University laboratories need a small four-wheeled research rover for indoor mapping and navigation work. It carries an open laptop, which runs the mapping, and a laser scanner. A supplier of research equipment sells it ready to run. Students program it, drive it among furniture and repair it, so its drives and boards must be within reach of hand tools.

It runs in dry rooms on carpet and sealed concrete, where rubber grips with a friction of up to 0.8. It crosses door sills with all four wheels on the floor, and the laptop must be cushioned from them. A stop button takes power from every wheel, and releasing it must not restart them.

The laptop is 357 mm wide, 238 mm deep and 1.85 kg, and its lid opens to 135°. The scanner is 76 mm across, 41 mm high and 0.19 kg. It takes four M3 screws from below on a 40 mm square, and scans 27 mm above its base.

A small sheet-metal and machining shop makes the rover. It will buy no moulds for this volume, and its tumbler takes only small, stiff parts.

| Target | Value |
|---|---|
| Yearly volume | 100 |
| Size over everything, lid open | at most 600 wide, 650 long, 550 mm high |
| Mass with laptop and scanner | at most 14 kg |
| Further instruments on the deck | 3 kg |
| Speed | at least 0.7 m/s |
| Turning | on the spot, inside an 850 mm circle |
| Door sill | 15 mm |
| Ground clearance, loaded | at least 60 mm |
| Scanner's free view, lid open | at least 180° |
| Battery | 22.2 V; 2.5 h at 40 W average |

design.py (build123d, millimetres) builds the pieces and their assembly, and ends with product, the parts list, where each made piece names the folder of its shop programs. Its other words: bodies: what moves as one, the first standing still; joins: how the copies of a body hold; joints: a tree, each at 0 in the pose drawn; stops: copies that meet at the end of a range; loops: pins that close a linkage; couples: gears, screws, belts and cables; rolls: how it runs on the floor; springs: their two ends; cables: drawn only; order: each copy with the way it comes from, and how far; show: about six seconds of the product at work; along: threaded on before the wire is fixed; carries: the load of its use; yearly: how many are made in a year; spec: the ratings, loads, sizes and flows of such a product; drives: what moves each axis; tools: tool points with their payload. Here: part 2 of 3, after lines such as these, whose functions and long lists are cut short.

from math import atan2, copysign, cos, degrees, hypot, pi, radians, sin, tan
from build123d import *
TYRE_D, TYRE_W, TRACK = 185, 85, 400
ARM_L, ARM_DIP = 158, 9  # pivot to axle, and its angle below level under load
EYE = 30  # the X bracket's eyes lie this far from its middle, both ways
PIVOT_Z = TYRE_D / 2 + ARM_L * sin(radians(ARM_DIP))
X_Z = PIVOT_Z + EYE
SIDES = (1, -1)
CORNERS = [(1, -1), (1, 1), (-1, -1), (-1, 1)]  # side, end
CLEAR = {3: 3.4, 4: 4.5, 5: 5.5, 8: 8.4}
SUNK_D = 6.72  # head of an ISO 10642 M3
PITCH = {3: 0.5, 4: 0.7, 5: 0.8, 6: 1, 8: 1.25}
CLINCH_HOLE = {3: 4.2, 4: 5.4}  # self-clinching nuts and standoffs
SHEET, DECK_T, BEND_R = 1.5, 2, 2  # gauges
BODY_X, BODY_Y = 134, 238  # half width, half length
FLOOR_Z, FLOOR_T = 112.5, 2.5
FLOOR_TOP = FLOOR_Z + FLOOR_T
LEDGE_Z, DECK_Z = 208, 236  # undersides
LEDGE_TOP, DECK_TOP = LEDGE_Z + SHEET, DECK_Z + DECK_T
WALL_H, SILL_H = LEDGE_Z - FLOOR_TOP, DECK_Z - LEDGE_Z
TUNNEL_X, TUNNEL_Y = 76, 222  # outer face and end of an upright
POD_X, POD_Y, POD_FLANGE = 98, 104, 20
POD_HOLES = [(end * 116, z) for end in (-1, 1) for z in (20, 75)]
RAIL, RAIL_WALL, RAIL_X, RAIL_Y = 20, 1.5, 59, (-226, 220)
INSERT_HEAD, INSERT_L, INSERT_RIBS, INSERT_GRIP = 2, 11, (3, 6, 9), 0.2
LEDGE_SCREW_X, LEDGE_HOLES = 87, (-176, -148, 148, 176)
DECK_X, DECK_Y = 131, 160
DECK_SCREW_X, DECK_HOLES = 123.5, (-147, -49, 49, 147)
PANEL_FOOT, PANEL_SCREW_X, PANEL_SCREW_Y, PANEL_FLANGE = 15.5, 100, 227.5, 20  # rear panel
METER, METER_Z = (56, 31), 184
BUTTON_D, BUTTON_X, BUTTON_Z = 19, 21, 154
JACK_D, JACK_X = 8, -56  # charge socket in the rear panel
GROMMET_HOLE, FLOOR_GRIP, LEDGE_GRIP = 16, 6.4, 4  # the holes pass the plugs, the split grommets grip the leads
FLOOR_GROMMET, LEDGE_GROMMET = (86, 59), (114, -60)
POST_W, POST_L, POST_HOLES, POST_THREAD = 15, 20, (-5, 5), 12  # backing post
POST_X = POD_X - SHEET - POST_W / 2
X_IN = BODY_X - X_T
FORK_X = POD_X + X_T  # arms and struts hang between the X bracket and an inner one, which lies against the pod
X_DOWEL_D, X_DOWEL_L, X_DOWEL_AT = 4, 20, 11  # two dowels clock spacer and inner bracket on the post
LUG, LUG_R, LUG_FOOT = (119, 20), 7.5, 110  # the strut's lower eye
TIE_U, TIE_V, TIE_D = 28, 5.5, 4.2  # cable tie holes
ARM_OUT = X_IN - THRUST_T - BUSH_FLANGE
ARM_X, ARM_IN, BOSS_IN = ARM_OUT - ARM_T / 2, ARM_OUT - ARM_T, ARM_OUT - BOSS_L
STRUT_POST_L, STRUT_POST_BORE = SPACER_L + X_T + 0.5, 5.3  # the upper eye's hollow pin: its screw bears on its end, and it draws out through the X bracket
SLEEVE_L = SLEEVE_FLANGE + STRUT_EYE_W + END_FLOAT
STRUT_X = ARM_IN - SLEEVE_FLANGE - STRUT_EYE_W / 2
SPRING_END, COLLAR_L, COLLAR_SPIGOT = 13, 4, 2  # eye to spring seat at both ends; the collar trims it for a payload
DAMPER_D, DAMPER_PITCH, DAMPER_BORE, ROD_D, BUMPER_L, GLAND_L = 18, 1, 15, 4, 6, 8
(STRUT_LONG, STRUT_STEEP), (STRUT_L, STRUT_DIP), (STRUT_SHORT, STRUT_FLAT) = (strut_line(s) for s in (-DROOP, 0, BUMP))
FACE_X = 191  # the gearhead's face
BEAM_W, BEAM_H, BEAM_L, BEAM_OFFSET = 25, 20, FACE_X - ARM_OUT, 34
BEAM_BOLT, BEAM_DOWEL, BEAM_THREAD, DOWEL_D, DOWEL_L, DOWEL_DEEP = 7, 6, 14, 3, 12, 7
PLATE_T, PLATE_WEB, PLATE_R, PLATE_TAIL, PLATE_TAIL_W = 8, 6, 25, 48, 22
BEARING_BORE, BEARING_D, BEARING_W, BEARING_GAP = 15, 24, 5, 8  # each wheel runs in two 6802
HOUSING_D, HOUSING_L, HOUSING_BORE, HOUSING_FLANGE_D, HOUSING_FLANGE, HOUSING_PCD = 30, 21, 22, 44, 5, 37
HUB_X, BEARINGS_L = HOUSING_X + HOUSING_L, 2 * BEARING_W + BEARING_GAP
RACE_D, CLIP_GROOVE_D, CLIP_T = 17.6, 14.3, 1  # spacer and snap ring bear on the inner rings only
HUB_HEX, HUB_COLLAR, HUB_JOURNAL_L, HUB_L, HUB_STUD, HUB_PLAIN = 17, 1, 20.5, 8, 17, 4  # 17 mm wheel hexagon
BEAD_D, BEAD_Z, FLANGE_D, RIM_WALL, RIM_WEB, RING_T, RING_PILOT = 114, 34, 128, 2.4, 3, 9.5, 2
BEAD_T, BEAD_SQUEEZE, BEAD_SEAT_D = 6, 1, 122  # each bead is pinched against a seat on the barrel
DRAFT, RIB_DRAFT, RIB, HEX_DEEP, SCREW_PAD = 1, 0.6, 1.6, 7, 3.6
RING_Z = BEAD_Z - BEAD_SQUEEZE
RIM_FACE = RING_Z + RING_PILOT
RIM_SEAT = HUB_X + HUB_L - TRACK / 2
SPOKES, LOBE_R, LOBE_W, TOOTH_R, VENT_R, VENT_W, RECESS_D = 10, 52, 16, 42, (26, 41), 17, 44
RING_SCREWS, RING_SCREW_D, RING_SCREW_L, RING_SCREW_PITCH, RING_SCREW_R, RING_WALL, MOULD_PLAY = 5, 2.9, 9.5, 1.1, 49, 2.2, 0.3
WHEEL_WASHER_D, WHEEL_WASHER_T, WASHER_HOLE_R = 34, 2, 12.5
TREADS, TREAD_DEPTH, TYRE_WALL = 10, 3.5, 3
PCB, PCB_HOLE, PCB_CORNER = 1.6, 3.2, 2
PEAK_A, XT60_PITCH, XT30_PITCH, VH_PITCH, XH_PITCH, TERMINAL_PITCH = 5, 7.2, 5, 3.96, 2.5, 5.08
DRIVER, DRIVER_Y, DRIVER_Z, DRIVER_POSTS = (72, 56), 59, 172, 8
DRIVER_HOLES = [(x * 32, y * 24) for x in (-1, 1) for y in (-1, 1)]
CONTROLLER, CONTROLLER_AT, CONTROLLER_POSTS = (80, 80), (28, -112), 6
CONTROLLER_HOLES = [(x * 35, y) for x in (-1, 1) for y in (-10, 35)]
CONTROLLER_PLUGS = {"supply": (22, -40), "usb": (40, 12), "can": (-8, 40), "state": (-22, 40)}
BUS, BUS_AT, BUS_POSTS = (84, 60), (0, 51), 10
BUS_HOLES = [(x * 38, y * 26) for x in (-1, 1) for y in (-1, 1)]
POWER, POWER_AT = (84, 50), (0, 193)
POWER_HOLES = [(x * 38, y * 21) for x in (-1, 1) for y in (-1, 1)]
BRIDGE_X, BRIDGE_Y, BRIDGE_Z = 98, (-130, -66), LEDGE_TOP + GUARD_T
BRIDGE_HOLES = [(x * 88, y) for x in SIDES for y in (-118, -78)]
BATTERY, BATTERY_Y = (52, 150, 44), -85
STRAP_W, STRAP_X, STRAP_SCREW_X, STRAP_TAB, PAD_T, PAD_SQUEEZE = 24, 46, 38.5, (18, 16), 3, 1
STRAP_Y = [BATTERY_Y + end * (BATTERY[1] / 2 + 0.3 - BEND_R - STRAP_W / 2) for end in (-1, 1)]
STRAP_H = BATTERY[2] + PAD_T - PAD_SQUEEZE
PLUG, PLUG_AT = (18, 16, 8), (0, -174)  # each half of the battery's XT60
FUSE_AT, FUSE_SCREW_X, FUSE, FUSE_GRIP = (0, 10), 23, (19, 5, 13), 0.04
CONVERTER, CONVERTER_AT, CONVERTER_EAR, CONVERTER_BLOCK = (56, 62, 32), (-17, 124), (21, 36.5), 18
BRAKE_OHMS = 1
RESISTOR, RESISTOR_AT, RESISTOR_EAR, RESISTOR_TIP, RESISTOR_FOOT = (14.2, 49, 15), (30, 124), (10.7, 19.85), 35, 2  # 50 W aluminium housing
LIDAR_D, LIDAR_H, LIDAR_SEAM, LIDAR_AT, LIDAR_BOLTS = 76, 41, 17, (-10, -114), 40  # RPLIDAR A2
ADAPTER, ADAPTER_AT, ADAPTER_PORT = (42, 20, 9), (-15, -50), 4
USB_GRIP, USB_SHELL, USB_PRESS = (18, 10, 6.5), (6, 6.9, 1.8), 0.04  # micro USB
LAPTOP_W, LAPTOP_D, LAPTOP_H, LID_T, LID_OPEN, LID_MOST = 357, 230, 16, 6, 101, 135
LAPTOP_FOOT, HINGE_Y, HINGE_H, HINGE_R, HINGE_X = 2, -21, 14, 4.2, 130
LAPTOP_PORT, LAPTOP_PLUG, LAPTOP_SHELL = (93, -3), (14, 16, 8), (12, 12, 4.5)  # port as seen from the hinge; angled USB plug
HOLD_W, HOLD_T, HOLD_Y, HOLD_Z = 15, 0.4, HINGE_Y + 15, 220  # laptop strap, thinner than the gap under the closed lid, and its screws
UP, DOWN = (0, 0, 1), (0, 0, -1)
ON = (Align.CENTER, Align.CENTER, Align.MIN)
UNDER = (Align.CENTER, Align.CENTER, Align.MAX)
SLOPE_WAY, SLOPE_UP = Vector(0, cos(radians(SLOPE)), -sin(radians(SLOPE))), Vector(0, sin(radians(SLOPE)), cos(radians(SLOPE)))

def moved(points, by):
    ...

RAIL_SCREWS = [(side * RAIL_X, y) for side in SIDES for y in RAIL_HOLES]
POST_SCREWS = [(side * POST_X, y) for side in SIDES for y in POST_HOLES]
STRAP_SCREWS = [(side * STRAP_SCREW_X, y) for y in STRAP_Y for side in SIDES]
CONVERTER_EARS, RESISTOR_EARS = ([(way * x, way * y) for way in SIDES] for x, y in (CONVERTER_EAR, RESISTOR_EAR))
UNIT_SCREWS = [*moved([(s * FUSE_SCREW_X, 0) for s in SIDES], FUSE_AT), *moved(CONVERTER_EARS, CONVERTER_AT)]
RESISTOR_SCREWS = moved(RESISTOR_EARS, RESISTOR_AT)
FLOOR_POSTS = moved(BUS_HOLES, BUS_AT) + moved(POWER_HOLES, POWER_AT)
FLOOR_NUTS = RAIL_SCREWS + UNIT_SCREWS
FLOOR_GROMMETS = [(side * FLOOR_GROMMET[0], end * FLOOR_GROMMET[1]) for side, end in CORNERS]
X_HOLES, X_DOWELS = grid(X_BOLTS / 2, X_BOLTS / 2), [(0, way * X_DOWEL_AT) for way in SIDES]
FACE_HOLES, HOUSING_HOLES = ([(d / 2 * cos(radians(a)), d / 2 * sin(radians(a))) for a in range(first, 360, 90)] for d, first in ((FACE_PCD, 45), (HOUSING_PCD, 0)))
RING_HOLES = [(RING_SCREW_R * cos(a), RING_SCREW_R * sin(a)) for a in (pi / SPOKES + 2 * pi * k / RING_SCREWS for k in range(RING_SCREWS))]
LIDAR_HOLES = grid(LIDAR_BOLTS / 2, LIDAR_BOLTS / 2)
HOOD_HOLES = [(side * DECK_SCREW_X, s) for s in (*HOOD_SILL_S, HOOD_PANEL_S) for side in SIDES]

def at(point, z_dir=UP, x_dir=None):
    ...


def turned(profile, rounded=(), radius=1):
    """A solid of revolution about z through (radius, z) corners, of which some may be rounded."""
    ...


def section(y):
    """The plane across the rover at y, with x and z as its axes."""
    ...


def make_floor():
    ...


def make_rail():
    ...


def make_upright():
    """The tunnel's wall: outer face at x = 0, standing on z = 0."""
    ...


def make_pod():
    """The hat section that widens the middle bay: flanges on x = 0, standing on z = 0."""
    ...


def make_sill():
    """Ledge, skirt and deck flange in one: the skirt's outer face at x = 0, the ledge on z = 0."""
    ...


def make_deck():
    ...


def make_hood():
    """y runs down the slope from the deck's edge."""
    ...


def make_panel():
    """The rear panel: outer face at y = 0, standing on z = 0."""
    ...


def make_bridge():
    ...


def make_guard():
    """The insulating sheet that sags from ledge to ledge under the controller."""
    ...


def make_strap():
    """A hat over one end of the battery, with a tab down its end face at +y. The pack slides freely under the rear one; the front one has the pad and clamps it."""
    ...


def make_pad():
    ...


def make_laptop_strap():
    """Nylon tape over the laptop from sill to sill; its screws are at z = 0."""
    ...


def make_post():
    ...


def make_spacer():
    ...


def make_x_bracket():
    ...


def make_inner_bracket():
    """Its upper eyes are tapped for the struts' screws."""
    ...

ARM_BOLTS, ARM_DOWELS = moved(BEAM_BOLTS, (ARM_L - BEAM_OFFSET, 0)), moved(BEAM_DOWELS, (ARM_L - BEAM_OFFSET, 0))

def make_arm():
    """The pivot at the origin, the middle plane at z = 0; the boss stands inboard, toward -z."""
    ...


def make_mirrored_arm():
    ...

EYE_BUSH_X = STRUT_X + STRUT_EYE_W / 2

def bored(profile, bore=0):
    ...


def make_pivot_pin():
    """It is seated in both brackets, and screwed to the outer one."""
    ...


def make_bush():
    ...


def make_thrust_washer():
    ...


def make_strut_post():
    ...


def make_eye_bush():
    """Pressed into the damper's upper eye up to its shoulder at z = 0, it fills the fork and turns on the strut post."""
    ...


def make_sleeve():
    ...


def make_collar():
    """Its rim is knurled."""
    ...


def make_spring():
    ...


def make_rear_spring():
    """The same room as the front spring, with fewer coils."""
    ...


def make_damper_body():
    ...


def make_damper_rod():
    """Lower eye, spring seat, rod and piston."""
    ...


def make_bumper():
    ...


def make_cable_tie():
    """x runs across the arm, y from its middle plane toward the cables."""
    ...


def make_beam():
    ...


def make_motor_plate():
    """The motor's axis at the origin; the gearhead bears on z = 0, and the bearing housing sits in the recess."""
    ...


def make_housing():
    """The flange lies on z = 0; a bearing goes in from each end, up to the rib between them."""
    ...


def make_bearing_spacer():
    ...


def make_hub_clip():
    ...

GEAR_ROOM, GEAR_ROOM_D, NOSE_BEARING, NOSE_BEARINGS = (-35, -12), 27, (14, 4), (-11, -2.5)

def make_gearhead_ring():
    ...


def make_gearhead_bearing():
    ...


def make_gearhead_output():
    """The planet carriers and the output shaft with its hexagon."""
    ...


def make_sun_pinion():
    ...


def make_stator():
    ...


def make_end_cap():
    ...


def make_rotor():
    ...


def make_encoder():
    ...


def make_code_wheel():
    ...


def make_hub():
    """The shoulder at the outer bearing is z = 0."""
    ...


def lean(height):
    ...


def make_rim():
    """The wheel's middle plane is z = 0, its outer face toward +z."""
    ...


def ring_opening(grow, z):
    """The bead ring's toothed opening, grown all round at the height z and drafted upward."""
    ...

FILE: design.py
def make_bead_ring():
    """It squeezes the tyre's bead at z = 0, and is cored out from there."""
    outer, pilot, roof = FLANGE_D / 2, (BEAD_D + MOULD_PLAY) / 2, RING_T - RING_WALL
    with BuildPart(mode=Mode.PRIVATE) as coring:
        add(bored([(outer - RING_WALL, 0), (outer - RING_WALL - lean(roof - 2), roof - 1.8), (outer - RING_WALL - 1.8, roof)]))
        add(turned([(pilot, 0), (pilot + RIB - 0.2, 0), (pilot + RIB - 0.1, roof), (pilot - 0.1, roof)]), mode=Mode.SUBTRACT)
        add(ring_opening(RING_WALL - 0.2, 0), mode=Mode.SUBTRACT)
        with PolarLocations(RING_SCREW_R, RING_SCREWS, 180 / SPOKES):
            Cone(2.8, 2.8 + lean(roof), roof, align=ON, mode=Mode.SUBTRACT)
    with BuildPart() as ring:
        add(turned([(0, RING_PILOT), (pilot, RING_PILOT), (pilot, 0), (outer, 0), (outer - lean(RING_T - 3), RING_T - 3), (outer - 3, RING_T), (0, RING_T)]))
        add(ring_opening(0, RING_PILOT), mode=Mode.SUBTRACT)
        add(coring.part, mode=Mode.SUBTRACT)
        with PolarLocations(RING_SCREW_R, RING_SCREWS, 180 / SPOKES):
            Cylinder(RING_SCREW_D / 2, RING_T - 1.1, align=ON, mode=Mode.SUBTRACT)
    return ring.part


def make_wheel_washer():
    with BuildPart() as washer:
        Cylinder(WHEEL_WASHER_D / 2, WHEEL_WASHER_T, align=ON)
        Hole(CLEAR[8] / 2)
        with PolarLocations(WASHER_HOLE_R, 3):
            Hole(CLEAR[3] / 2)
    return washer.part


def tyre_room():
    crown, side = TYRE_D / 2 - TREAD_DEPTH - TYRE_WALL, TYRE_W / 2 - 1 - TYRE_WALL
    half = [(BEAD_D / 2, BEAD_Z - BEAD_T), (BEAD_SEAT_D / 2 + 1, BEAD_Z - BEAD_T), (FLANGE_D / 2 + 2, BEAD_Z - 4), (crown - 12, side - 0.5), (crown - 6, side - 1.5), (crown - 2, side - 7), (crown, 20)]
    return turned(half + [(r, -z) for r, z in reversed(half)])


def tyre_skin(crown, side):
    """The round body of the tyre out to that radius and half width."""
    half = [(BEAD_D / 2, BEAD_Z), (FLANGE_D / 2 + 1, BEAD_Z), (FLANGE_D / 2 + 5, side - 2), (crown - 14, side), (crown - 8, side - 1), (crown - 4, side - 4),
            (crown - 1.5, side - 10), (crown, 20)]
    return turned(half + [(r, -z) for r, z in reversed(half)])


def make_tyre():
    """Each repeat of the tread: a diamond of four blocks, two wedges and four shoulder blocks."""
    quarter, radius = pi * TYRE_D / TREADS / 4, TYRE_D / 2
    diamond = lambda z, a, b: [(-a, z), (0, z - b), (a, z), (0, z + b)]
    blocks = [(way * quarter, diamond(0, 10.5, 10.5)) for way in SIDES]
    for way in SIDES:
        blocks += [(0, diamond(way * quarter, 12.5, 12.5)), (2 * quarter, [(0, way * 3.5), (19, way * 22.5), (19, way * 26), (-19, way * 26), (-19, way * 22.5)][::way])]
        blocks += [(end * quarter, [(-11, way * 29), (11, way * 29), (11, way * 46), (-11, way * 46)][::way]) for end in SIDES]
    with BuildPart() as tyre:
        for along, corners in blocks:
            turns = [along / radius + 2 * pi * k / TREADS for k in range(TREADS)]
            with BuildSketch(*[Plane(origin=((radius + 1) * cos(t), (radius + 1) * sin(t), 0), x_dir=(-sin(t), cos(t), 0), z_dir=(cos(t), sin(t), 0)) for t in turns]):
                Polygon(*corners, align=None)
            extrude(amount=-18)
        add(tyre_skin(radius, TYRE_W / 2), mode=Mode.INTERSECT)
        add(tyre_skin(radius - TREAD_DEPTH, TYRE_W / 2 - 1.5))
        add(tyre_room(), mode=Mode.SUBTRACT)
    return tyre.part


def make_tyre_foam():
    with BuildPart() as foam:
        add(tyre_room())
        Hole(BEAD_SEAT_D / 2)
    return foam.part


# ================================================================ boards
def board(size, holes):
    with BuildPart() as pcb:
        with BuildSketch():
            RectangleRounded(*size, PCB_CORNER)
        extrude(amount=PCB)
        with Locations(*holes):
            Hole(PCB_HOLE / 2)
    return pcb.part


def make_driver():
    return board(DRIVER, DRIVER_HOLES)


def make_controller():
    return board(CONTROLLER, CONTROLLER_HOLES)


def make_bus_board():
    return board(BUS, BUS_HOLES)


def make_power_board():
    return board(POWER, POWER_HOLES)


# ================================================================ bought units
def make_supply_terminal():
    """A two-pole 5.08 mm header with its screw plug; the header's mouth is at y = 0."""
    with BuildPart() as terminal:
        Box(12, 12, 8.6, align=(Align.CENTER, Align.MIN, Align.MIN))
        Box(10.2, 11, 13, align=(Align.CENTER, Align.MAX, Align.MIN))
        with Locations(*[(side * TERMINAL_PITCH / 2, -6, 13) for side in SIDES]):
            Hole(1.8, 2)
    return terminal.part


def make_battery():
    with BuildPart() as battery:
        Box(*BATTERY, align=ON)
        fillet(battery.edges(), 3)
    return battery.part


def make_battery_plug():
    """The mated XT60 pair meets at x = 0; the chamfered side is the minus pole."""
    with BuildPart() as plug:
        Box(*PLUG, align=(Align.MIN, Align.CENTER, Align.MIN))
        chamfer(plug.edges().filter_by(Axis.X).group_by(Axis.Y)[0], 2.5)
    return plug.part


def make_battery_socket():
    with BuildPart() as socket:
        add(make_battery_plug())
        mirror(about=Plane.YZ, mode=Mode.REPLACE)
    return socket.part


def make_fuse_holder():
    with BuildPart() as holder:
        Box(2 * FUSE_SCREW_X + 10, 14, 3, align=ON)
        Box(34, 14, 16, align=ON)
        with Locations(*[(side * FUSE_SCREW_X, 0) for side in SIDES]):
            Hole(CLEAR[4] / 2)
        with Locations((0, 0, 10)):
            Box(FUSE[0], FUSE[1] - FUSE_GRIP, FUSE[2], align=ON, mode=Mode.SUBTRACT)
    return holder.part


def make_fuse():
    with BuildPart() as fuse:
        Box(*FUSE, align=ON)
    return fuse.part


def make_converter():
    with BuildPart() as converter:
        Box(*CONVERTER, align=ON)
        with Locations(*CONVERTER_EARS):
            Box(12, 12, 3, align=ON)
            Hole(CLEAR[4] / 2)
        Box(26, CONVERTER[1] + 16, CONVERTER_BLOCK, align=ON)
        with Locations((0, 0, CONVERTER[2])), GridLocations(6, 0, 8, 1):
            Box(4, CONVERTER[1], 9, align=UNDER, mode=Mode.SUBTRACT)
    return converter.part


def make_resistor():
    with BuildPart() as resistor:
        Box(*RESISTOR, align=ON)
        with Locations((0, 0, RESISTOR[2])), GridLocations(3, 0, 4, 1):
            Box(1.4, RESISTOR[1], 2, align=UNDER, mode=Mode.SUBTRACT)
        with Locations(*RESISTOR_EARS):
            Box(7.4, 9, RESISTOR_FOOT, align=ON)
            Hole(CLEAR[3] / 2)
        with Locations(at((0, 0, RESISTOR[2] / 2), (0, 1, 0))):
            Cylinder(1.2, 2 * RESISTOR_TIP)
    return resistor.part


# Panel parts: the panel's outer face is z = 0, and their bodies reach in toward -z.
SWITCH_L, SWITCH_THREAD, SWITCH_TAB, METER_L = 24, 14, 4, 18


def make_switch():
    with BuildPart() as switch:
        add(bored([(BUTTON_D / 2 - 1, -SWITCH_L + 4), (BUTTON_D / 2 - 1, -SWITCH_THREAD), (BUTTON_D / 2, -SWITCH_THREAD), (BUTTON_D / 2, 0), (11, 0), (11, 1), (10, 2)]))
        with Locations(*[(side * SWITCH_TAB, 0, -SWITCH_L) for side in SIDES]):
            Box(0.8, 4.8, 4, align=ON)
    return switch.part


def make_switch_cap():
    with BuildPart() as cap:
        add(bored([(7, 0), (7, 1.5), (6, 2)]))
    return cap.part


def make_stop_cap():
    with BuildPart() as cap:
        add(bored([(7, 0), (7, 5), (13, 5), (13, 9), (11, 11), (6, 12)]))
    return cap.part


def make_meter():
    width, height = METER[0] - 0.4, METER[1] - 0.4
    with BuildPart() as meter:
        with BuildSketch():
            RectangleRounded(METER[0] + 4, METER[1] + 4, 1.5)
        extrude(amount=2)
        with BuildSketch():
            RectangleRounded(width, height, 1)
        extrude(amount=-METER_L)
        with Locations((0, 0, 2)):
            Box(METER[0] - 6, METER[1] - 6, 0.5, align=UNDER, mode=Mode.SUBTRACT)
        with BuildSketch(Plane.XZ):
            Polygon((width / 2, -SHEET - 6), (width / 2 + 0.7, -SHEET), (width / 2, -SHEET), align=None)
            mirror(about=Plane.YZ)
        extrude(amount=4, both=True)
    return meter.part


def make_jack():
    with BuildPart() as jack:
        add(bored([(3.25, -13), (3.25, -8), (JACK_D / 2, -8), (JACK_D / 2, 0), (5, 0), (5, 2)]))
        with Locations((0, 0, 2)):
            Cylinder(5.6 / 2, 10, align=UNDER, mode=Mode.SUBTRACT)
            Cylinder(2 / 2, 10, align=UNDER)
    return jack.part


def make_grommet(t, bore):
    """For a sheet from z = 0 to t."""
    groove = GROMMET_HOLE / 2
    with BuildPart() as grommet:
        add(bored([(groove, -2), (groove + 1, -0.8), (groove + 1, 0), (groove, 0), (groove, t), (groove + 1, t), (groove + 1, t + 0.8), (groove, t + 2)], bore))
    return grommet.part


def make_rail_insert():
    """Its head bears on z = 0."""
    bore = RAIL - 2 * RAIL_WALL
    with BuildPart() as insert:
        Box(RAIL, RAIL, INSERT_HEAD, align=UNDER)
        chamfer(insert.edges().group_by(Axis.Z)[0], 1)
        Box(bore - 2, bore - 2, INSERT_L, align=ON)
        with Locations(*[(0, 0, z) for z in INSERT_RIBS]):
            Box(bore + INSERT_GRIP, bore + INSERT_GRIP, 0.8, align=ON)
        Box(bore - 5, bore - 5, INSERT_L, align=ON, mode=Mode.SUBTRACT)
    return insert.part


def make_lidar_base():
    with BuildPart() as base:
        add(bored([(LIDAR_D / 2 - 2, 0), (LIDAR_D / 2, 2), (LIDAR_D / 2, LIDAR_SEAM - 1), (LIDAR_D / 2 - 1, LIDAR_SEAM), (10, LIDAR_SEAM), (10, LIDAR_SEAM + 8),
                   (13, LIDAR_SEAM + 8), (13, LIDAR_SEAM + 11)]))
        with Locations(*LIDAR_HOLES):
            Cylinder(3 / 2, 6, align=ON, mode=Mode.SUBTRACT)
    return base.part


def make_lidar_head():
    with BuildPart() as head:
        add(bored([(LIDAR_D / 2 - 1, LIDAR_SEAM + 0.8), (LIDAR_D / 2, LIDAR_SEAM + 1.8), (LIDAR_D / 2 - 1, LIDAR_H)]))
        fillet(head.edges().group_by(Axis.Z)[-1], 8)
        add(bored([(10.04, LIDAR_SEAM), (10.04, LIDAR_SEAM + 7.9), (13.5, LIDAR_SEAM + 7.9), (13.5, LIDAR_SEAM + 11.1)]), mode=Mode.SUBTRACT)
        with BuildSketch(section(LIDAR_D / 2 - 6)), Locations(*[(side * 13, LIDAR_SEAM + 10) for side in SIDES]):
            SlotOverall(12, 8)  # laser and receiver windows
        extrude(amount=-10, mode=Mode.SUBTRACT)
    return head.part


def make_adapter():
    with BuildPart() as adapter:
        Box(*ADAPTER, align=ON)
        fillet(adapter.edges().filter_by(Axis.Z), 2)
        with Locations((-ADAPTER[0] / 2, ADAPTER_PORT, ADAPTER[2] / 2)):
            Box(USB_SHELL[0], USB_SHELL[1] - USB_PRESS, USB_SHELL[2] - USB_PRESS, align=(Align.MIN, Align.CENTER, Align.CENTER), mode=Mode.SUBTRACT)
    return adapter.part


def make_usb_plug():
    """The white lead's plug; its shell points to +x."""
    with BuildPart() as plug:
        Box(*USB_GRIP, align=(Align.MAX, Align.CENTER, Align.CENTER))
        fillet(plug.edges().filter_by(Axis.X), 2)
        Box(*USB_SHELL, align=(Align.MIN, Align.CENTER, Align.CENTER))
    return plug.part


# The laptop's parts share one origin, the middle of its hinge
LAPTOP_TOP = LAPTOP_FOOT + LAPTOP_H - HINGE_H
KEYS, KEYS_Y, SCREEN = (325, 108), 78, (345, 204)
LID_UNDER = LAPTOP_TOP + 0.5


def make_laptop_base():
    with BuildPart() as base:
        with BuildSketch(Plane.XY.offset(LAPTOP_TOP)), Locations((0, (LAPTOP_D + 5) / 2)):
            RectangleRounded(LAPTOP_W, LAPTOP_D - 5, 6)
        extrude(amount=-LAPTOP_H)
        chamfer(base.edges().group_by(Axis.Z)[0], 4)
        with Locations((0, 18, -HINGE_H), (0, 155, -HINGE_H)):
            Box(2 * DECK_X - 30, 6, LAPTOP_FOOT, align=ON)
        with Locations((0, KEYS_Y, LAPTOP_TOP)):
            Box(*KEYS, 2, align=UNDER, mode=Mode.SUBTRACT)
        with Locations((LAPTOP_W / 2, *LAPTOP_PORT)):
            Box(LAPTOP_SHELL[0], LAPTOP_SHELL[1] - USB_PRESS, LAPTOP_SHELL[2] - USB_PRESS, align=(Align.MAX, Align.CENTER, Align.CENTER), mode=Mode.SUBTRACT)
        with Locations((20, 182, LAPTOP_TOP)):
            Box(110, 72, 0.5, align=UNDER, mode=Mode.SUBTRACT)
        for side in SIDES:
            with Locations(at((side * (HINGE_X + 0.2), 0, 0), (side, 0, 0), (0, 1, 0))):
                Cylinder(HINGE_R, 30, align=ON)
                Box(7, 2 * LAPTOP_TOP, 30, align=(Align.MIN, Align.CENTER, Align.MIN))
                Cylinder(2, 15, align=UNDER)
    return base.part


def make_laptop_plug():
    """The black lead's angled plug: its shell points to -x, and the lead leaves it toward -y."""
    with BuildPart() as plug:
        Box(*LAPTOP_PLUG, align=(Align.MIN, Align.CENTER, Align.CENTER))
        fillet(plug.edges().filter_by(Axis.X), 2)
        Box(*LAPTOP_SHELL, align=(Align.MAX, Align.CENTER, Align.CENTER))
    return plug.part


def make_laptop_keys():
    with BuildPart() as keys, Locations((0, KEYS_Y, LAPTOP_TOP - 2)):
        Box(*KEYS, 0.5, align=ON)
        with GridLocations(18, 18, 18, 6):
            Box(15, 15, 1.8, align=ON)
    return keys.part


def make_laptop_lid():
    with BuildPart() as lid:
        with BuildSketch(Plane.XY.offset(LID_UNDER)), Locations((0, (LAPTOP_D - 8) / 2)):
            RectangleRounded(LAPTOP_W, LAPTOP_D + 8, 6)
        extrude(amount=LID_T)
        fillet(lid.edges().group_by(Axis.Z)[-1], 2)
        with Locations((0, LAPTOP_D - 8 - SCREEN[1] / 2, LID_UNDER)):
            Box(*SCREEN, 1, align=ON, mode=Mode.SUBTRACT)
        with BuildSketch(Plane.YZ):
            Circle(HINGE_R)
            Rectangle(HINGE_R, LID_UNDER + 1, align=(Align.CENTER, Align.MIN))
        extrude(amount=HINGE_X, both=True)
        with Locations(*[at((side * HINGE_X, 0, 0), (side, 0, 0)) for side in SIDES]):
            Cylinder(2.02, 15.5, align=UNDER, mode=Mode.SUBTRACT)
    return lid.part


def make_laptop_screen():
    with BuildPart() as screen, Locations((0, LAPTOP_D - 8 - SCREEN[1] / 2, LID_UNDER)):
        Box(*SCREEN, 1, align=ON)
    return screen.part


# ================================================================ standard parts
def screw(head, d, length, key):
    """head: its contour from the bearing face up; key: the hexagon socket."""
    top = head[-1][1]
    with BuildPart() as part:
        add(bored([(d / 2 - 0.12 * d, -length), (d / 2, 0.12 * d - length), (d / 2, 0), *head] if top else [(d / 2 - 0.12 * d, -length), (d / 2, 0.12 * d - length), *head]))
        with BuildSketch(Plane.XY.offset(top)):
            RegularPolygon(key / 2, 6, major_radius=False)
        extrude(amount=-0.55 * (top or d), mode=Mode.SUBTRACT)
    return part.part


def make_cap_screw(d, length):
    across, key = {3: (5.5, 2.5), 4: (7, 3), 5: (8.5, 4), 6: (10, 5)}[d]
    return screw([(across / 2, 0), (across / 2, 0.9 * d), (0.45 * across, d)], d, length, key)


def make_button_screw(d, length):
    across, key = {3: (5.7, 2), 4: (7.6, 2.5)}[d]
    return screw([(across / 2, 0), (across / 2, 0.08 * d), (0.45 * across, 0.22 * d), (0.62 * key, 0.55 * d)], d, length, key)


def make_sunk_screw():
    """M3 x 12; the top of its head is z = 0."""
    return screw([(3 / 2, (3 - SUNK_D) / 2), (SUNK_D / 2, 0)], 3, 12, 2)


def make_tapping_screw():
    return bored([(0.3, -RING_SCREW_L), (RING_SCREW_D / 2, 2.3 - RING_SCREW_L), (RING_SCREW_D / 2, 0), (2.75, 0), (2.75, 1.4), (1.8, 2.4)])


def make_ring(bore, outside, length):
    return bored([(outside / 2, 0), (outside / 2, length)], bore)


def make_dowel(d, length):
    return bored([(0.4 * d, 0), (d / 2, 0.1 * d), (d / 2, length - 0.1 * d), (0.4 * d, length)])


def make_clinch_nut(d):
    across, high = {3: (6.3, 1.5), 4: (7.9, 2)}[d]
    return bored([(CLINCH_HOLE[d] / 2, -0.9), (CLINCH_HOLE[d] / 2, 0), (across / 2, 0), (across / 2, high)], d)


def make_nut(d, flats, high, locking=0):
    with BuildPart() as nut:
        with BuildSketch():
            RegularPolygon(flats / 2, 6, major_radius=False)
        extrude(amount=high)
        if locking:
            add(bored([(0.47 * flats, high), (0.4 * flats, high + locking)]))
        Hole(d / 2)
    return nut.part


# ================================================================ places
def arm_ways(corner):
    """Along the arm, up across it, and outward."""
    side, end = corner
    dip = radians(ARM_DIP)
    return Vector(0, end * cos(dip), -sin(dip)), Vector(0, end * sin(dip), cos(dip)), Vector(side, 0, 0)


def on_arm(corner, u, v, x):
    along, across, out = arm_ways(corner)
    return Vector(0, corner[1] * EYE, PIVOT_Z) + along * u + across * v + out * x


def arm_place(corner, u, v, x, way=1):
    """z outward (or inward, with way -1), x along the arm."""
    along, _, out = arm_ways(corner)
    return at(on_arm(corner, u, v, x), out * way, along)


def axle_place(corner, x):
    """z outward, x straight down."""
    return at(on_arm(corner, ARM_L, 0, x), (corner[0], 0, 0), DOWN)


def top_eye(corner, x):
    return Vector(corner[0] * x, corner[1] * EYE, X_Z + EYE)


def strut_way(corner):
    return Vector(0, corner[1] * cos(radians(STRUT_DIP)), -sin(radians(STRUT_DIP)))


def strut_place(corner, s, way=1):
    """s down the strut from its top eye."""
    return at(top_eye(corner, STRUT_X) + strut_way(corner) * s, strut_way(corner) * way, (1, 0, 0))


def top_place(corner, x, way=1):
    """On the strut's top eye, z outward (or inward, with way -1)."""
    return at(top_eye(corner, x), (corner[0] * way, 0, 0))


def bracket_place(side, x):
    """z outward, y up."""
    return at((side * x, 0, X_Z), (side, 0, 0), (0, side, 0))


def side_place(side, x, z):
    return Location((side * x, 0, z), (0, 0, 0 if side > 0 else 180))


def driver_place(corner):
    side, end = corner
    return at((side * (POD_X - DRIVER_POSTS), end * DRIVER_Y, DRIVER_Z), (-side, 0, 0), (0, -side, 0))


def panel_place(x, z, depth=0, way=1):
    return at((x, BODY_Y - depth, z), (0, way, 0), (1, 0, 0))


HOOD_PLACE = at((0, DECK_Y, DECK_Z), SLOPE_UP, (1, 0, 0))
CONTROLLER_PLACE = Pos(*CONTROLLER_AT, BRIDGE_Z + CONTROLLER_POSTS)
BUS_PLACE = Pos(*BUS_AT, FLOOR_Z + BUS_POSTS)
POWER_PLACE = Pos(*POWER_AT, FLOOR_Z + BUS_POSTS)
FUSE_PLACE = Pos(*FUSE_AT, FLOOR_TOP)
USB_PLACE = Pos(ADAPTER_AT[0] - ADAPTER[0] / 2, ADAPTER_AT[1] + ADAPTER_PORT, DECK_TOP + ADAPTER[2] / 2)
LAPTOP_PLACE = Pos(0, HINGE_Y, DECK_TOP + HINGE_H)
LID_PLACE = LAPTOP_PLACE * Rot(LID_OPEN, 0, 0)
FLIP = Rot(180, 0, 0)

if __name__ == "__main__":
    upright, pod, sill, rail, post, strap = make_upright(), make_pod(), make_sill(), make_rail(), make_post(), make_strap()
    spacer, x_bracket, inner_bracket, arm, mirrored_arm = make_spacer(), make_x_bracket(), make_inner_bracket(), make_arm(), make_mirrored_arm()
    pivot_pin, bush, thrust_washer, strut_post, eye_bush = make_pivot_pin(), make_bush(), make_thrust_washer(), make_strut_post(), make_eye_bush()
    sleeve, collar, spring, rear_spring, cable_tie = make_sleeve(), make_collar(), make_spring(), make_rear_spring(), make_cable_tie()
    damper_body, damper_rod, bumper = make_damper_body(), make_damper_rod(), make_bumper()
    beam, motor_plate, housing, bearing_spacer, hub_clip = make_beam(), make_motor_plate(), make_housing(), make_bearing_spacer(), make_hub_clip()
    hub, rim, bead_ring, wheel_washer = make_hub(), make_rim(), make_bead_ring(), make_wheel_washer()
    gearhead_ring, gearhead_bearing, gearhead_output, sun_pinion = make_gearhead_ring(), make_gearhead_bearing(), make_gearhead_output(), make_sun_pinion()
    stator, end_cap, rotor, encoder, code_wheel = make_stator(), make_end_cap(), make_rotor(), make_encoder(), make_code_wheel()
    tyre, tyre_foam, driver, switch, floor_grommet = make_tyre(), make_tyre_foam(), make_driver(), make_switch(), make_grommet(FLOOR_T, FLOOR_GRIP)
    m3x6, m4x8, sunk_m3x12, rail_insert = make_button_screw(3, 6), make_button_screw(4, 8), make_sunk_screw(), make_rail_insert()
    cap_m3x10, cap_m4x8, cap_m4x12, cap_m4x50, cap_m6x16 = (make_cap_screw(*size) for size in ((3, 10), (4, 8), (4, 12), (4, 50), (6, 16)))
    cap_m5x16, cap_m5x20, cap_m5x40 = (make_cap_screw(5, length) for length in (16, 20, 40))
    clinch_m3, clinch_m4, washer_m5, washer_m6, tapping_screw = make_clinch_nut(3), make_clinch_nut(4), make_ring(5.3, 10, 1), make_ring(6.4, 12, 1.6), make_tapping_screw()
    dowel, bracket_dowel = make_dowel(DOWEL_D, DOWEL_L), make_dowel(X_DOWEL_D, X_DOWEL_L)
    standoffs = {length: make_ring(3, CLINCH_HOLE[3], length) for length in (DRIVER_POSTS, CONTROLLER_POSTS, BUS_POSTS)}

    inner_ring, outer_ring = make_ring(BEARING_BORE, 17.9, BEARING_W), make_ring(18.3, BEARING_D, BEARING_W)
    wheel_nut, panel_nut = make_nut(8, 13, 6.8, 2.4), make_nut(BUTTON_D, 22, 3)
    motors = [arm_place(c, ARM_L, 0, FACE_X) for c in CORNERS]
    outputs = [axle_place(c, FACE_X) * Rot(0, 0, -90) for c in CORNERS]
    wheels = [axle_place(c, TRACK / 2) for c in CORNERS]

    assembly = Compound(children=[
        Pos(0, 0, FLOOR_Z) * make_floor(),  # Floor-1
        *[at((x, y, FLOOR_Z), DOWN) * clinch_m4 for x, y in FLOOR_NUTS],  # Floor nut
        *[Pos(x, y, FLOOR_Z) * floor_grommet for x, y in FLOOR_GROMMETS],  # Floor grommet
        *[side_place(s, TUNNEL_X, FLOOR_TOP) * upright for s in SIDES],  # Upright
        *[at((s * (TUNNEL_X - SHEET), y, FLOOR_TOP + z), (-s, 0, 0)) * clinch_m3 for s in SIDES for y, z in POD_HOLES],  # Pod nut
        *[at((s * LEDGE_SCREW_X, y, LEDGE_Z - SHEET), DOWN) * clinch_m3 for s in SIDES for y in LEDGE_HOLES],  # Ledge nut
        *[side_place(s, TUNNEL_X, FLOOR_TOP) * pod for s in SIDES],  # Side pod
        *[at((s * (TUNNEL_X + SHEET), y, FLOOR_TOP + z), (s, 0, 0)) * m3x6 for s in SIDES for y, z in POD_HOLES],  # Pod screw
        *[Pos(s * RAIL_X, 0, FLOOR_TOP + SHEET + RAIL / 2) * rail for s in SIDES],  # Floor rail
        *[at((s * RAIL_X, RAIL_Y[0], FLOOR_TOP + SHEET + RAIL / 2), (0, 1, 0), (1, 0, 0)) * rail_insert for s in SIDES],  # Rail insert
        *[Pos(x, y, FLOOR_TOP + SHEET + RAIL_WALL) * cap_m4x8 for x, y in RAIL_SCREWS],  # Rail screw
        *[side_place(s, POST_X, FLOOR_TOP) * post for s in SIDES],  # Backing post
        *[at((x, y, FLOOR_Z), DOWN) * cap_m4x12 for x, y in POST_SCREWS],  # Post foot screw
        *[side_place(s, BODY_X, LEDGE_Z) * sill for s in SIDES],  # Sill
        *[Pos(x, y, LEDGE_TOP) * cap_m4x12 for x, y in POST_SCREWS],  # Post head screw
        *[Pos(s * LEDGE_SCREW_X, y, LEDGE_TOP) * m3x6 for s in SIDES for y in LEDGE_HOLES],  # Ledge screw
        Pos(*LEDGE_GROMMET, LEDGE_Z) * make_grommet(SHEET, LEDGE_GRIP),  # Ledge grommet-1
        *[at((s * DECK_SCREW_X, y, DECK_Z - SHEET), DOWN) * clinch_m3 for s in SIDES for y in DECK_HOLES],  # Deck nut
        Pos(0, 0, DECK_Z) * make_deck(),  # Deck-1
        *[Pos(s * DECK_SCREW_X, y, DECK_TOP) * m3x6 for s in SIDES for y in DECK_HOLES],  # Deck screw
        Pos(0, BODY_Y, FLOOR_TOP) * make_panel(),  # Rear panel-1
        *[Pos(s * PANEL_SCREW_X, PANEL_SCREW_Y, FLOOR_TOP + SHEET) * clinch_m3 for s in SIDES],  # Panel nut
        *[at((s * PANEL_SCREW_X, PANEL_SCREW_Y, FLOOR_Z), DOWN) * m3x6 for s in SIDES],  # Panel screw
        HOOD_PLACE * make_hood(),  # Hood-1
        *[HOOD_PLACE * Pos(x, s, -SHEET) * FLIP * clinch_m3 for x, s in HOOD_HOLES],  # Hood nut
        *[HOOD_PLACE * Pos(x, s, SHEET) * m3x6 for x, s in HOOD_HOLES],  # Hood screw

        *[bracket_place(s, POD_X) * inner_bracket for s in SIDES],  # Inner bracket
        *[bracket_place(s, FORK_X) * spacer for s in SIDES],  # Bracket spacer
        *[bracket_place(s, FORK_X) * Pos(x, y, DOWEL_DEEP - 0.5 - X_DOWEL_L) * bracket_dowel for s in SIDES for x, y in X_DOWELS],  # Bracket dowel
        *[bracket_place(s, X_IN) * x_bracket for s in SIDES],  # X bracket
        *[at((s * BODY_X, y, X_Z + z), (s, 0, 0)) * cap_m4x50 for s in SIDES for y, z in X_HOLES],  # Bracket screw
        *[arm_place(c, 0, 0, X_IN) * pivot_pin for c in CORNERS],  # Pivot pin
        *[top_place(c, FORK_X + STRUT_POST_L, -1) * strut_post for c in CORNERS],  # Strut post
        *[arm_place(c, 0, 0, BODY_X) * washer_m6 for c in CORNERS],  # Eye washer
        *[arm_place(c, 0, 0, BODY_X + 1.6) * cap_m6x16 for c in CORNERS],  # Eye screw
        *[top_place(c, FORK_X + STRUT_POST_L) * cap_m5x40 for c in CORNERS],  # Top eye screw
        *[arm_place(c, 0, 0, x, way) * thrust_washer for c in CORNERS for x, way in ((X_IN, -1), (FORK_X, 1))],  # Thrust washer
        *[arm_place(c, 0, 0, ARM_X) * arm for c in CORNERS if c[0] == c[1]],  # Swing arm
        *[arm_place(c, 0, 0, ARM_X, -1) * mirrored_arm for c in CORNERS if c[0] != c[1]],  # Mirrored swing arm
        *[arm_place(c, 0, 0, x, way) * bush for c in CORNERS for x, way in ((ARM_OUT, -1), (BOSS_IN, 1))],  # Pivot bush
        *[arm_place(c, TIE_U, 0, ARM_X) * at((0, 0, 0), (1, 0, 0), (0, -1, 0)) * cable_tie for c in CORNERS],  # Cable tie
        *[strut_place(c, 0) * damper_body for c in CORNERS],  # Damper body
        *[strut_place(c, STRUT_L, -1) * damper_rod for c in CORNERS],  # Damper rod
        *[strut_place(c, STRUT_L - SPRING_END, -1) * bumper for c in CORNERS],  # Bumper
        *[strut_place(c, SPRING_END) * spring for c in CORNERS if c[1] < 0],  # Spring
        *[strut_place(c, SPRING_END) * rear_spring for c in CORNERS if c[1] > 0],  # Rear spring
        *[strut_place(c, SPRING_END) * collar for c in CORNERS],  # Preload collar
        *[top_place(c, EYE_BUSH_X, -1) * eye_bush for c in CORNERS],  # Eye bush
        *[arm_place(c, *LUG, ARM_IN, -1) * sleeve for c in CORNERS],  # Strut sleeve
        *[arm_place(c, *LUG, ARM_IN - SLEEVE_L, -1) * washer_m5 for c in CORNERS],  # Strut washer
        *[arm_place(c, *LUG, ARM_IN - SLEEVE_L - 1, -1) * cap_m5x16 for c in CORNERS],  # Strut screw

        *[arm_place(c, ARM_L - BEAM_OFFSET, 0, ARM_OUT) * beam for c in CORNERS],  # Mount beam
        *[arm_place(c, u, v, x, way) * dowel for c in CORNERS for x, way in ((ARM_OUT + DOWEL_DEEP - 0.5, -1), (FACE_X - DOWEL_DEEP + 0.5, 1)) for u, v in ARM_DOWELS],  # Dowel
        *[arm_place(c, u, v, x, way) * cap_m5x20 for c in CORNERS for x, way in ((ARM_IN, -1), (FACE_X + PLATE_T, 1)) for u, v in ARM_BOLTS],  # Beam screw
        *[place * motor_plate for place in motors],  # Motor plate
        *[place * Pos(x, y, PLATE_WEB) * sunk_m3x12 for place in motors for x, y in FACE_HOLES],  # Gearhead screw
        *[place * gearhead_ring for place in motors],  # Gearhead ring
        *[place * Pos(0, 0, z) * gearhead_bearing for place in motors for z in NOSE_BEARINGS],  # Gearhead bearing
        *[place * gearhead_output for place in outputs],  # Gearhead output
        *[place * sun_pinion for place in motors],  # Sun pinion
        *[place * stator for place in motors],  # Motor stator
        *[place * end_cap for place in motors],  # Motor end cap
        *[place * rotor for place in motors],  # Motor rotor
        *[at(on_arm(c, ARM_L, 0, FACE_X), arm_ways(c)[2], arm_ways(c)[1]) * encoder for c in CORNERS],  # Encoder
        *[place * code_wheel for place in motors],  # Code wheel
        *[place * Pos(0, 0, PLATE_WEB) * housing for place in motors],  # Bearing housing
        *[place * Pos(x, y, PLATE_WEB + HOUSING_FLANGE) * cap_m3x10 for place in motors for x, y in HOUSING_HOLES],  # Housing screw
        *[axle_place(c, HUB_X - back) * outer_ring for c in CORNERS for back in (BEARING_W, BEARINGS_L)],  # Hub bearing outer ring
        *[axle_place(c, HUB_X - back) * inner_ring for c in CORNERS for back in (BEARING_W, BEARINGS_L)],  # Hub bearing inner ring
        *[axle_place(c, HUB_X - BEARING_W - BEARING_GAP) * bearing_spacer for c in CORNERS],  # Bearing spacer
        *[axle_place(c, HUB_X - BEARINGS_L - CLIP_T) * hub_clip for c in CORNERS],  # Hub clip
        *[axle_place(c, HUB_X) * Rot(0, 0, -90) * hub for c in CORNERS],  # Hub
        *[place * rim for place in wheels],  # Rim
        *[place * tyre for place in wheels],  # Tyre
        *[place * tyre_foam for place in wheels],  # Tyre foam
        *[place * Pos(0, 0, RING_Z) * bead_ring for place in wheels],  # Bead ring
        *[place * Pos(x, y, RIM_FACE - SCREW_PAD) * FLIP * tapping_screw for place in wheels for x, y in RING_HOLES],  # Ring screw
        *[place * Pos(0, 0, RIM_SEAT + RIM_WEB) * wheel_washer for place in wheels],  # Wheel washer
        *[place * Pos(0, 0, RIM_SEAT + RIM_WEB + WHEEL_WASHER_T) * wheel_nut for place in wheels],  # Wheel nut

        Pos(0, BATTERY_Y, FLOOR_TOP) * make_battery(),  # Battery-1
        *[Location((0, y, FLOOR_TOP), (0, 0, turn)) * strap for y, turn in zip(STRAP_Y, (180, 0))],  # Battery strap
        Pos(0, STRAP_Y[0], FLOOR_TOP + STRAP_H - PAD_T) * make_pad(),  # Battery pad-1
        *[Pos(x, y, FLOOR_TOP + SHEET) * clinch_m4 for x, y in STRAP_SCREWS],  # Strap nut
        *[at((x, y, FLOOR_Z), DOWN) * m4x8 for x, y in STRAP_SCREWS],  # Strap screw
        Pos(*PLUG_AT, FLOOR_TOP) * make_battery_plug(),  # Battery plug-1
        Pos(*PLUG_AT, FLOOR_TOP) * make_battery_socket(),  # Battery socket-1
        FUSE_PLACE * make_fuse_holder(),  # Fuse holder-1
        FUSE_PLACE * Pos(0, 0, 10) * make_fuse(),  # Fuse-1
        Pos(*CONVERTER_AT, FLOOR_TOP) * make_converter(),  # Converter-1
        *[Pos(x, y, FLOOR_TOP + 3) * m4x8 for x, y in UNIT_SCREWS],  # Unit screw
        Pos(*RESISTOR_AT, FLOOR_TOP) * make_resistor(),  # Brake resistor-1
        *[at((x, y, FLOOR_Z), DOWN) * clinch_m3 for x, y in RESISTOR_SCREWS],  # Resistor nut
        *[Pos(x, y, FLOOR_TOP + RESISTOR_FOOT) * m3x6 for x, y in RESISTOR_SCREWS],  # Resistor screw
        *[Pos(x, y, FLOOR_Z) * standoffs[BUS_POSTS] for x, y in FLOOR_POSTS],  # Bus standoff
        BUS_PLACE * make_bus_board(),  # Bus board-1
        POWER_PLACE * make_power_board(),  # Power board-1
        *[Pos(x, y, FLOOR_Z + BUS_POSTS + PCB) * m3x6 for x, y in FLOOR_POSTS],  # Bus screw
        *[driver_place(c) * Pos(x, y, -DRIVER_POSTS) * standoffs[DRIVER_POSTS] for c in CORNERS for x, y in DRIVER_HOLES],  # Driver standoff
        *[driver_place(c) * driver for c in CORNERS],  # Motor driver
        *[driver_place(c) * Pos(x, y, PCB) * m3x6 for c in CORNERS for x, y in DRIVER_HOLES],  # Driver screw
        Pos(0, 0, LEDGE_TOP) * make_guard(),  # Guard sheet-1
        Pos(0, 0, BRIDGE_Z) * make_bridge(),  # Bridge-1
        *[at((x, y, LEDGE_Z), DOWN) * clinch_m3 for x, y in BRIDGE_HOLES],  # Bridge nut
        *[Pos(x, y, BRIDGE_Z + SHEET) * m3x6 for x, y in BRIDGE_HOLES],  # Bridge screw
        *[CONTROLLER_PLACE * Pos(x, y, -CONTROLLER_POSTS) * standoffs[CONTROLLER_POSTS] for x, y in CONTROLLER_HOLES],  # Controller standoff
        CONTROLLER_PLACE * make_controller(),  # Controller-1
        CONTROLLER_PLACE * Pos(*CONTROLLER_PLUGS["supply"], PCB) * make_supply_terminal(),  # Supply terminal-1
        *[CONTROLLER_PLACE * Pos(x, y, PCB) * m3x6 for x, y in CONTROLLER_HOLES],  # Controller screw
        panel_place(0, METER_Z) * make_meter(),  # Voltmeter-1
        panel_place(BUTTON_X, BUTTON_Z) * switch,  # Main switch-1
        panel_place(BUTTON_X, BUTTON_Z, -2) * make_switch_cap(),  # Main switch cap-1
        panel_place(-BUTTON_X, BUTTON_Z) * switch,  # Stop button-1
        panel_place(-BUTTON_X, BUTTON_Z, -2) * make_stop_cap(),  # Stop button cap-1
        *[panel_place(s * BUTTON_X, BUTTON_Z, SHEET, -1) * panel_nut for s in SIDES],  # Switch nut
        panel_place(JACK_X, BUTTON_Z) * make_jack(),  # Charge socket-1
        panel_place(JACK_X, BUTTON_Z, SHEET, -1) * make_nut(JACK_D, 13, 4),  # Socket nut-1

        Pos(*LIDAR_AT, DECK_TOP) * make_lidar_base(),  # Lidar base-1
        Pos(*LIDAR_AT, DECK_TOP) * make_lidar_head(),  # Lidar head-1
        *[at((x, y, DECK_Z), DOWN) * m3x6 for x, y in moved(LIDAR_HOLES, LIDAR_AT)],  # Lidar screw
        Pos(*ADAPTER_AT, DECK_TOP) * make_adapter(),  # Lidar adapter-1
        USB_PLACE * make_usb_plug(),  # Adapter plug-1
        LAPTOP_PLACE * make_laptop_base(),  # Laptop base-1
        LAPTOP_PLACE * make_laptop_keys(),  # Laptop keys-1
        LID_PLACE * make_laptop_lid(),  # Laptop lid-1
        LID_PLACE * make_laptop_screen(),  # Laptop screen-1
        LAPTOP_PLACE * Pos(LAPTOP_W / 2, *LAPTOP_PORT) * make_laptop_plug(),  # Laptop plug-1
        Pos(0, HOLD_Y, HOLD_Z) * make_laptop_strap(),  # Laptop strap-1
        *[at((s * (BODY_X - SHEET), HOLD_Y, HOLD_Z), (-s, 0, 0)) * clinch_m3 for s in SIDES],  # Anchor nut
        *[at((s * (BODY_X + HOLD_T), HOLD_Y, HOLD_Z), (s, 0, 0)) * m3x6 for s in SIDES],  # Anchor screw
    ])


# ================================================================ the product
RED, RED_ANODISED, BLACK_ANODISED, BLACK_STEEL = "#c8141e paint", "#8c1018 anodised", "#202022 anodised", "blackened steel"
GEARMOTOR = "DC servo motor 12 V 34 W, 32 mm, with planetary gearbox 89:1, 7 mm hexagon shaft and 500-line encoder"
DAMPER = "oil damper 140 mm with rubber bumper, 1/5 scale"
WHEEL = "bead-lock wheel with all-terrain tyre 185 x 85 and foam insert, 17 mm hexagon, 1/5 scale"
LIDAR, LAPTOP = "RPLIDAR A2 laser scanner 5 V 2.5 W with its own motor", "laptop 15.6 inch with torque hinge and its own battery"
BATTERY_PLUG = "XT60 connector pair 30 A"
MAIN_SWITCH, STOP_BUTTON = "latching push switch 19 mm 24 V 20 A", "latching emergency stop switch 19 mm, normally closed, 24 V 3 A"


def made(material, finish, **more):
    return {"material": material, "finish": finish, **more}


def unit(name, finish, grams, **more):
    return {"bought": name, "finish": finish, "grams": grams, **more}


def thread(male, d, start, end, pitch=None):
    return {"male": male, "d": d, "pitch": pitch or PITCH[d], "from": list(start), "to": list(end)}


def holes(d, places, z0, z1):
    return [thread(False, d, (x, y, z0), (x, y, z1)) for x, y in places]


SHEET_METAL, BAR, STAINLESS = "aluminium 5052-H32", "aluminium 6061-T6", "stainless steel 303"
MADE = {
    **{name: made(SHEET_METAL, RED) for name in ("Floor", "Upright", "Side pod", "Sill", "Deck", "Hood", "Rear panel", "Bridge")},
    "Floor rail": made("aluminium 6063-T6", RED),
    "Battery strap": made(SHEET_METAL, "black paint"),
    "Battery pad": made("foam", "black foam"),
    "Guard sheet": made("PP", "white plastic", flexible=True),
    "Laptop strap": made("PA6", "black plastic", flexible=True),
    "Backing post": made(BAR, "aluminium", threads=[*holes(4, [(0, y) for y in POST_HOLES], 0, POST_THREAD), *holes(4, [(0, y) for y in POST_HOLES], WALL_H, WALL_H - POST_THREAD),
                                                    *[thread(False, 4, (POST_W / 2, y, z), (-POST_W / 2, y, z)) for y, z in moved(X_HOLES, (0, X_Z - FLOOR_TOP))]]),
    "Bracket spacer": made(BAR, BLACK_ANODISED),
    **{name: made(BAR, RED_ANODISED) for name in ("X bracket", "Inner bracket", "Swing arm", "Mirrored swing arm")},
    "Pivot pin": made(STAINLESS, "stainless steel"),
    "Eye bush": made("acetal (POM)", "black plastic"),
    "Strut post": made(STAINLESS, "stainless steel"),
    "Strut sleeve": made(STAINLESS, "stainless steel"),
    "Preload collar": made(BAR, "aluminium", threads=[thread(False, DAMPER_D, (0, 0, -COLLAR_L), (0, 0, COLLAR_SPIGOT), DAMPER_PITCH)]),
    **{name: made("spring steel", "#4a4c5c paint") for name in ("Spring", "Rear spring")},
    "Mount beam": made(BAR, BLACK_ANODISED),
    "Motor plate": made(BAR, BLACK_ANODISED),
    "Bearing housing": made(BAR, BLACK_ANODISED),
    "Bearing spacer": made(BAR, "aluminium"),
    "Hub": made("free-cutting steel 11SMnPb30", "zinc steel", threads=[thread(True, 8, (0, 0, HUB_L + HUB_STUD), (0, 0, HUB_L + HUB_PLAIN))]),
    "Wheel washer": made(SHEET_METAL, "aluminium"),
    "Controller": made("FR4", "black plastic"),
    "Motor driver": made("FR4", "green plastic"),
    "Bus board": made("FR4", "green plastic"),
    "Power board": made("FR4", "green plastic"),
}
STANDARD = {
    "CLINCH M3": ["Pod nut", "Ledge nut", "Deck nut", "Panel nut", "Hood nut", "Bridge nut", "Resistor nut", "Anchor nut"], "CLINCH M4": ["Floor nut", "Strap nut"],
    f"STANDOFF M3x{BUS_POSTS}": ["Bus standoff"], f"STANDOFF M3x{DRIVER_POSTS}": ["Driver standoff"], f"STANDOFF M3x{CONTROLLER_POSTS}": ["Controller standoff"],
    "ISO7089 M5": ["Strut washer"], "ISO7089 M6": ["Eye washer"], "ISO2338 3x12": ["Dowel"], "ISO2338 4x20": ["Bracket dowel"], "ISO7040 M8": ["Wheel nut"], "ISO4035 M8x1": ["Socket nut"],
    "BEARING 6802": ["Hub bearing outer ring", "Hub bearing inner ring"], "JACK 5.5x2.1": ["Charge socket"],
}
# Every screw of the suspension and the wheel drives is set in threadlocker. Eye screws take 4 N m, top eye and strut screws 2.2, the wheel nuts 3.
SCREWS = {
    "ISO7380 M3x6": ["Pod screw", "Ledge screw", "Deck screw", "Hood screw", "Panel screw", "Bridge screw", "Bus screw", "Driver screw", "Controller screw", "Lidar screw", "Resistor screw", "Anchor screw"],
    "ISO7380 M4x8": ["Strap screw", "Unit screw"],
    "ISO10642 M3x12": ["Gearhead screw"], "ISO4762 M3x10": ["Housing screw"], "ISO4762 M4x8": ["Rail screw"], "ISO4762 M4x12": ["Post foot screw", "Post head screw"], "ISO4762 M4x50": ["Bracket screw"],
    "ISO4762 M6x16": ["Eye screw"], "ISO4762 M5x16": ["Strut screw"], "ISO4762 M5x20": ["Beam screw"], "ISO4762 M5x40": ["Top eye screw"],
}
SWITCH_THREADS = [thread(True, BUTTON_D, (0, 0, 0), (0, 0, -SWITCH_THREAD), 1)]
UNITS = {
    "Gearhead ring": unit(GEARMOTOR, "steel", 120, threads=holes(3, FACE_HOLES, 0, -8)),
    "Gearhead bearing": unit(GEARMOTOR, "steel", 3),
    "Gearhead output": unit(GEARMOTOR, "steel", 65),
    "Sun pinion": unit(GEARMOTOR, "steel", 3),
    "Motor stator": unit(GEARMOTOR, "black paint", 125),
    "Motor end cap": unit(GEARMOTOR, "aluminium", 10),
    "Motor rotor": unit(GEARMOTOR, "copper", 40),
    "Encoder": unit(GEARMOTOR, "black plastic", 15),
    "Code wheel": unit(GEARMOTOR, "stainless steel", 2),
    "Damper body": unit(DAMPER, "dark grey paint", 32, threads=[thread(True, DAMPER_D, (0, 0, SPRING_END - COLLAR_L - 1), (0, 0, 30), DAMPER_PITCH)]),
    "Damper rod": unit(DAMPER, "steel", 12),
    "Bumper": unit(DAMPER, "black rubber", 1, material="rubber"),
    "Pivot bush": unit("PTFE-lined flanged bush ISO 3547, 12 x 14 x 7", "steel", 3),
    "Thrust washer": unit("support washer DIN 988, 12 x 18 x 1.2, stainless", "stainless steel", 1.3),
    "Hub clip": unit("snap ring for a 15 mm shaft, 1 thick", BLACK_STEEL, 0.6, material="spring steel", flexible=True),
    "Rim": unit(WHEEL, "#3c3c3e plastic", 135, material="PA6-GF30"),
    "Bead ring": unit(WHEEL, "#9a9a9c plastic", 33, material="PA6-GF30",
                      threads=[thread(False, RING_SCREW_D, (x, y, RING_PILOT), (x, y, RING_T - 1.1), RING_SCREW_PITCH) for x, y in RING_HOLES]),
    "Ring screw": unit(WHEEL, BLACK_STEEL, 0.7, threads=[thread(True, RING_SCREW_D, (0, 0, 0), (0, 0, -RING_SCREW_L), RING_SCREW_PITCH)]),
    "Tyre": unit(WHEEL, "black rubber", 370, material="rubber"),
    "Tyre foam": unit(WHEEL, "dark grey foam", 40, material="foam"),
    "Cable tie": unit("cable tie 2.5 x 100", "black plastic", 0.3, material="PA6"),
    "Rail insert": unit("ribbed insert for square tube 20 x 20 x 1.5", "black plastic", 2, material="PE"),
    "Floor grommet": unit("split rubber grommet 16 x 6.4 for 2.5 mm sheet", "black rubber", 1.5, material="rubber"),
    "Ledge grommet": unit("split rubber grommet 16 x 4 for 1.5 mm sheet", "black rubber", 1.5, material="rubber"),
    "Battery": unit("lithium battery pack 6S 22.2 V 5 Ah with protection board and thermistor", "black plastic", 760),
    "Battery plug": unit(BATTERY_PLUG, "black plastic", 4),
    "Battery socket": unit(BATTERY_PLUG, "black plastic", 4),
    "Fuse holder": unit("blade fuse holder 32 V 30 A", "black plastic", 14),
    "Fuse": unit("blade fuse 32 V 15 A", "blue plastic", 1.5),
    "Converter": unit("step-down converter 24 V to 12 V 20 A", "aluminium", 260),
    "Brake resistor": unit(f"wirewound resistor {BRAKE_OHMS} ohm 50 W in an aluminium housing", "#b8963c anodised", 32),
    "Supply terminal": unit("pluggable terminal block 2 pole 5.08 mm 12 A", "#3c9a64 plastic", 5),
    "Voltmeter": unit("snap-in panel voltmeter 30 V", "black plastic", 25, material="ABS"),
    "Main switch": unit(MAIN_SWITCH, "stainless steel", 20, threads=SWITCH_THREADS),
    "Main switch cap": unit(MAIN_SWITCH, "stainless steel", 2),
    "Stop button": unit(STOP_BUTTON, "stainless steel", 20, threads=SWITCH_THREADS),
    "Stop button cap": unit(STOP_BUTTON, "red plastic", 5),
    "Switch nut": unit("panel nut M19x1", "stainless steel", 3, threads=[thread(False, BUTTON_D, (0, 0, 0), (0, 0, 3), 1)]),
    "Lidar base": unit(LIDAR, "#1c1c20 plastic", 110, threads=holes(3, LIDAR_HOLES, 0, 6)),
    "Lidar head": unit(LIDAR, "#26262c plastic", 80),
    "Lidar adapter": unit("USB serial adapter 5 V", "black plastic", 10),
    "Adapter plug": unit("micro USB plug, moulded on its lead", "white plastic", 3),
    "Laptop plug": unit("angled USB plug, moulded on its lead", "black plastic", 6),
    "Laptop base": unit(LAPTOP, "#b4b2b4 paint", 1280),
    "Laptop keys": unit(LAPTOP, "dark grey plastic", 70),
    "Laptop lid": unit(LAPTOP, "#a8a09a paint", 300),
    "Laptop screen": unit(LAPTOP, "black plastic", 200),
}


def copies(piece, count, block=0):
    """The block-th run of count copies of a piece."""
    return [f"{piece}-{block * count + k + 1}" for k in range(count)]


def pairs(inserts, host, how="press"):
    return [[name, host, how] for name in inserts]


def put(names, way=None, travel=20, **more):
    step = {"put": [names] if isinstance(names, str) else names, **more}
    return step if way is None else {**step, "from": list(way), "travel": travel}


def group(name, steps, way, travel):
    return [{"group": name, "steps": steps}, put("@" + name, way, travel)]


MOTOR_FIXED, MOTOR_TURNING = ("Gearhead ring", "Motor stator", "Motor end cap", "Encoder"), ("Motor rotor", "Sun pinion", "Code wheel")
bodies = {"chassis": ["Floor-1"], "lidar head": ["Lidar head-1"], "laptop lid": ["Laptop lid-1", "Laptop screen-1"]}
joints, loops, couples, stops, springs, drives, joins, hang, struts, mount_wheels = ([] for _ in range(10))
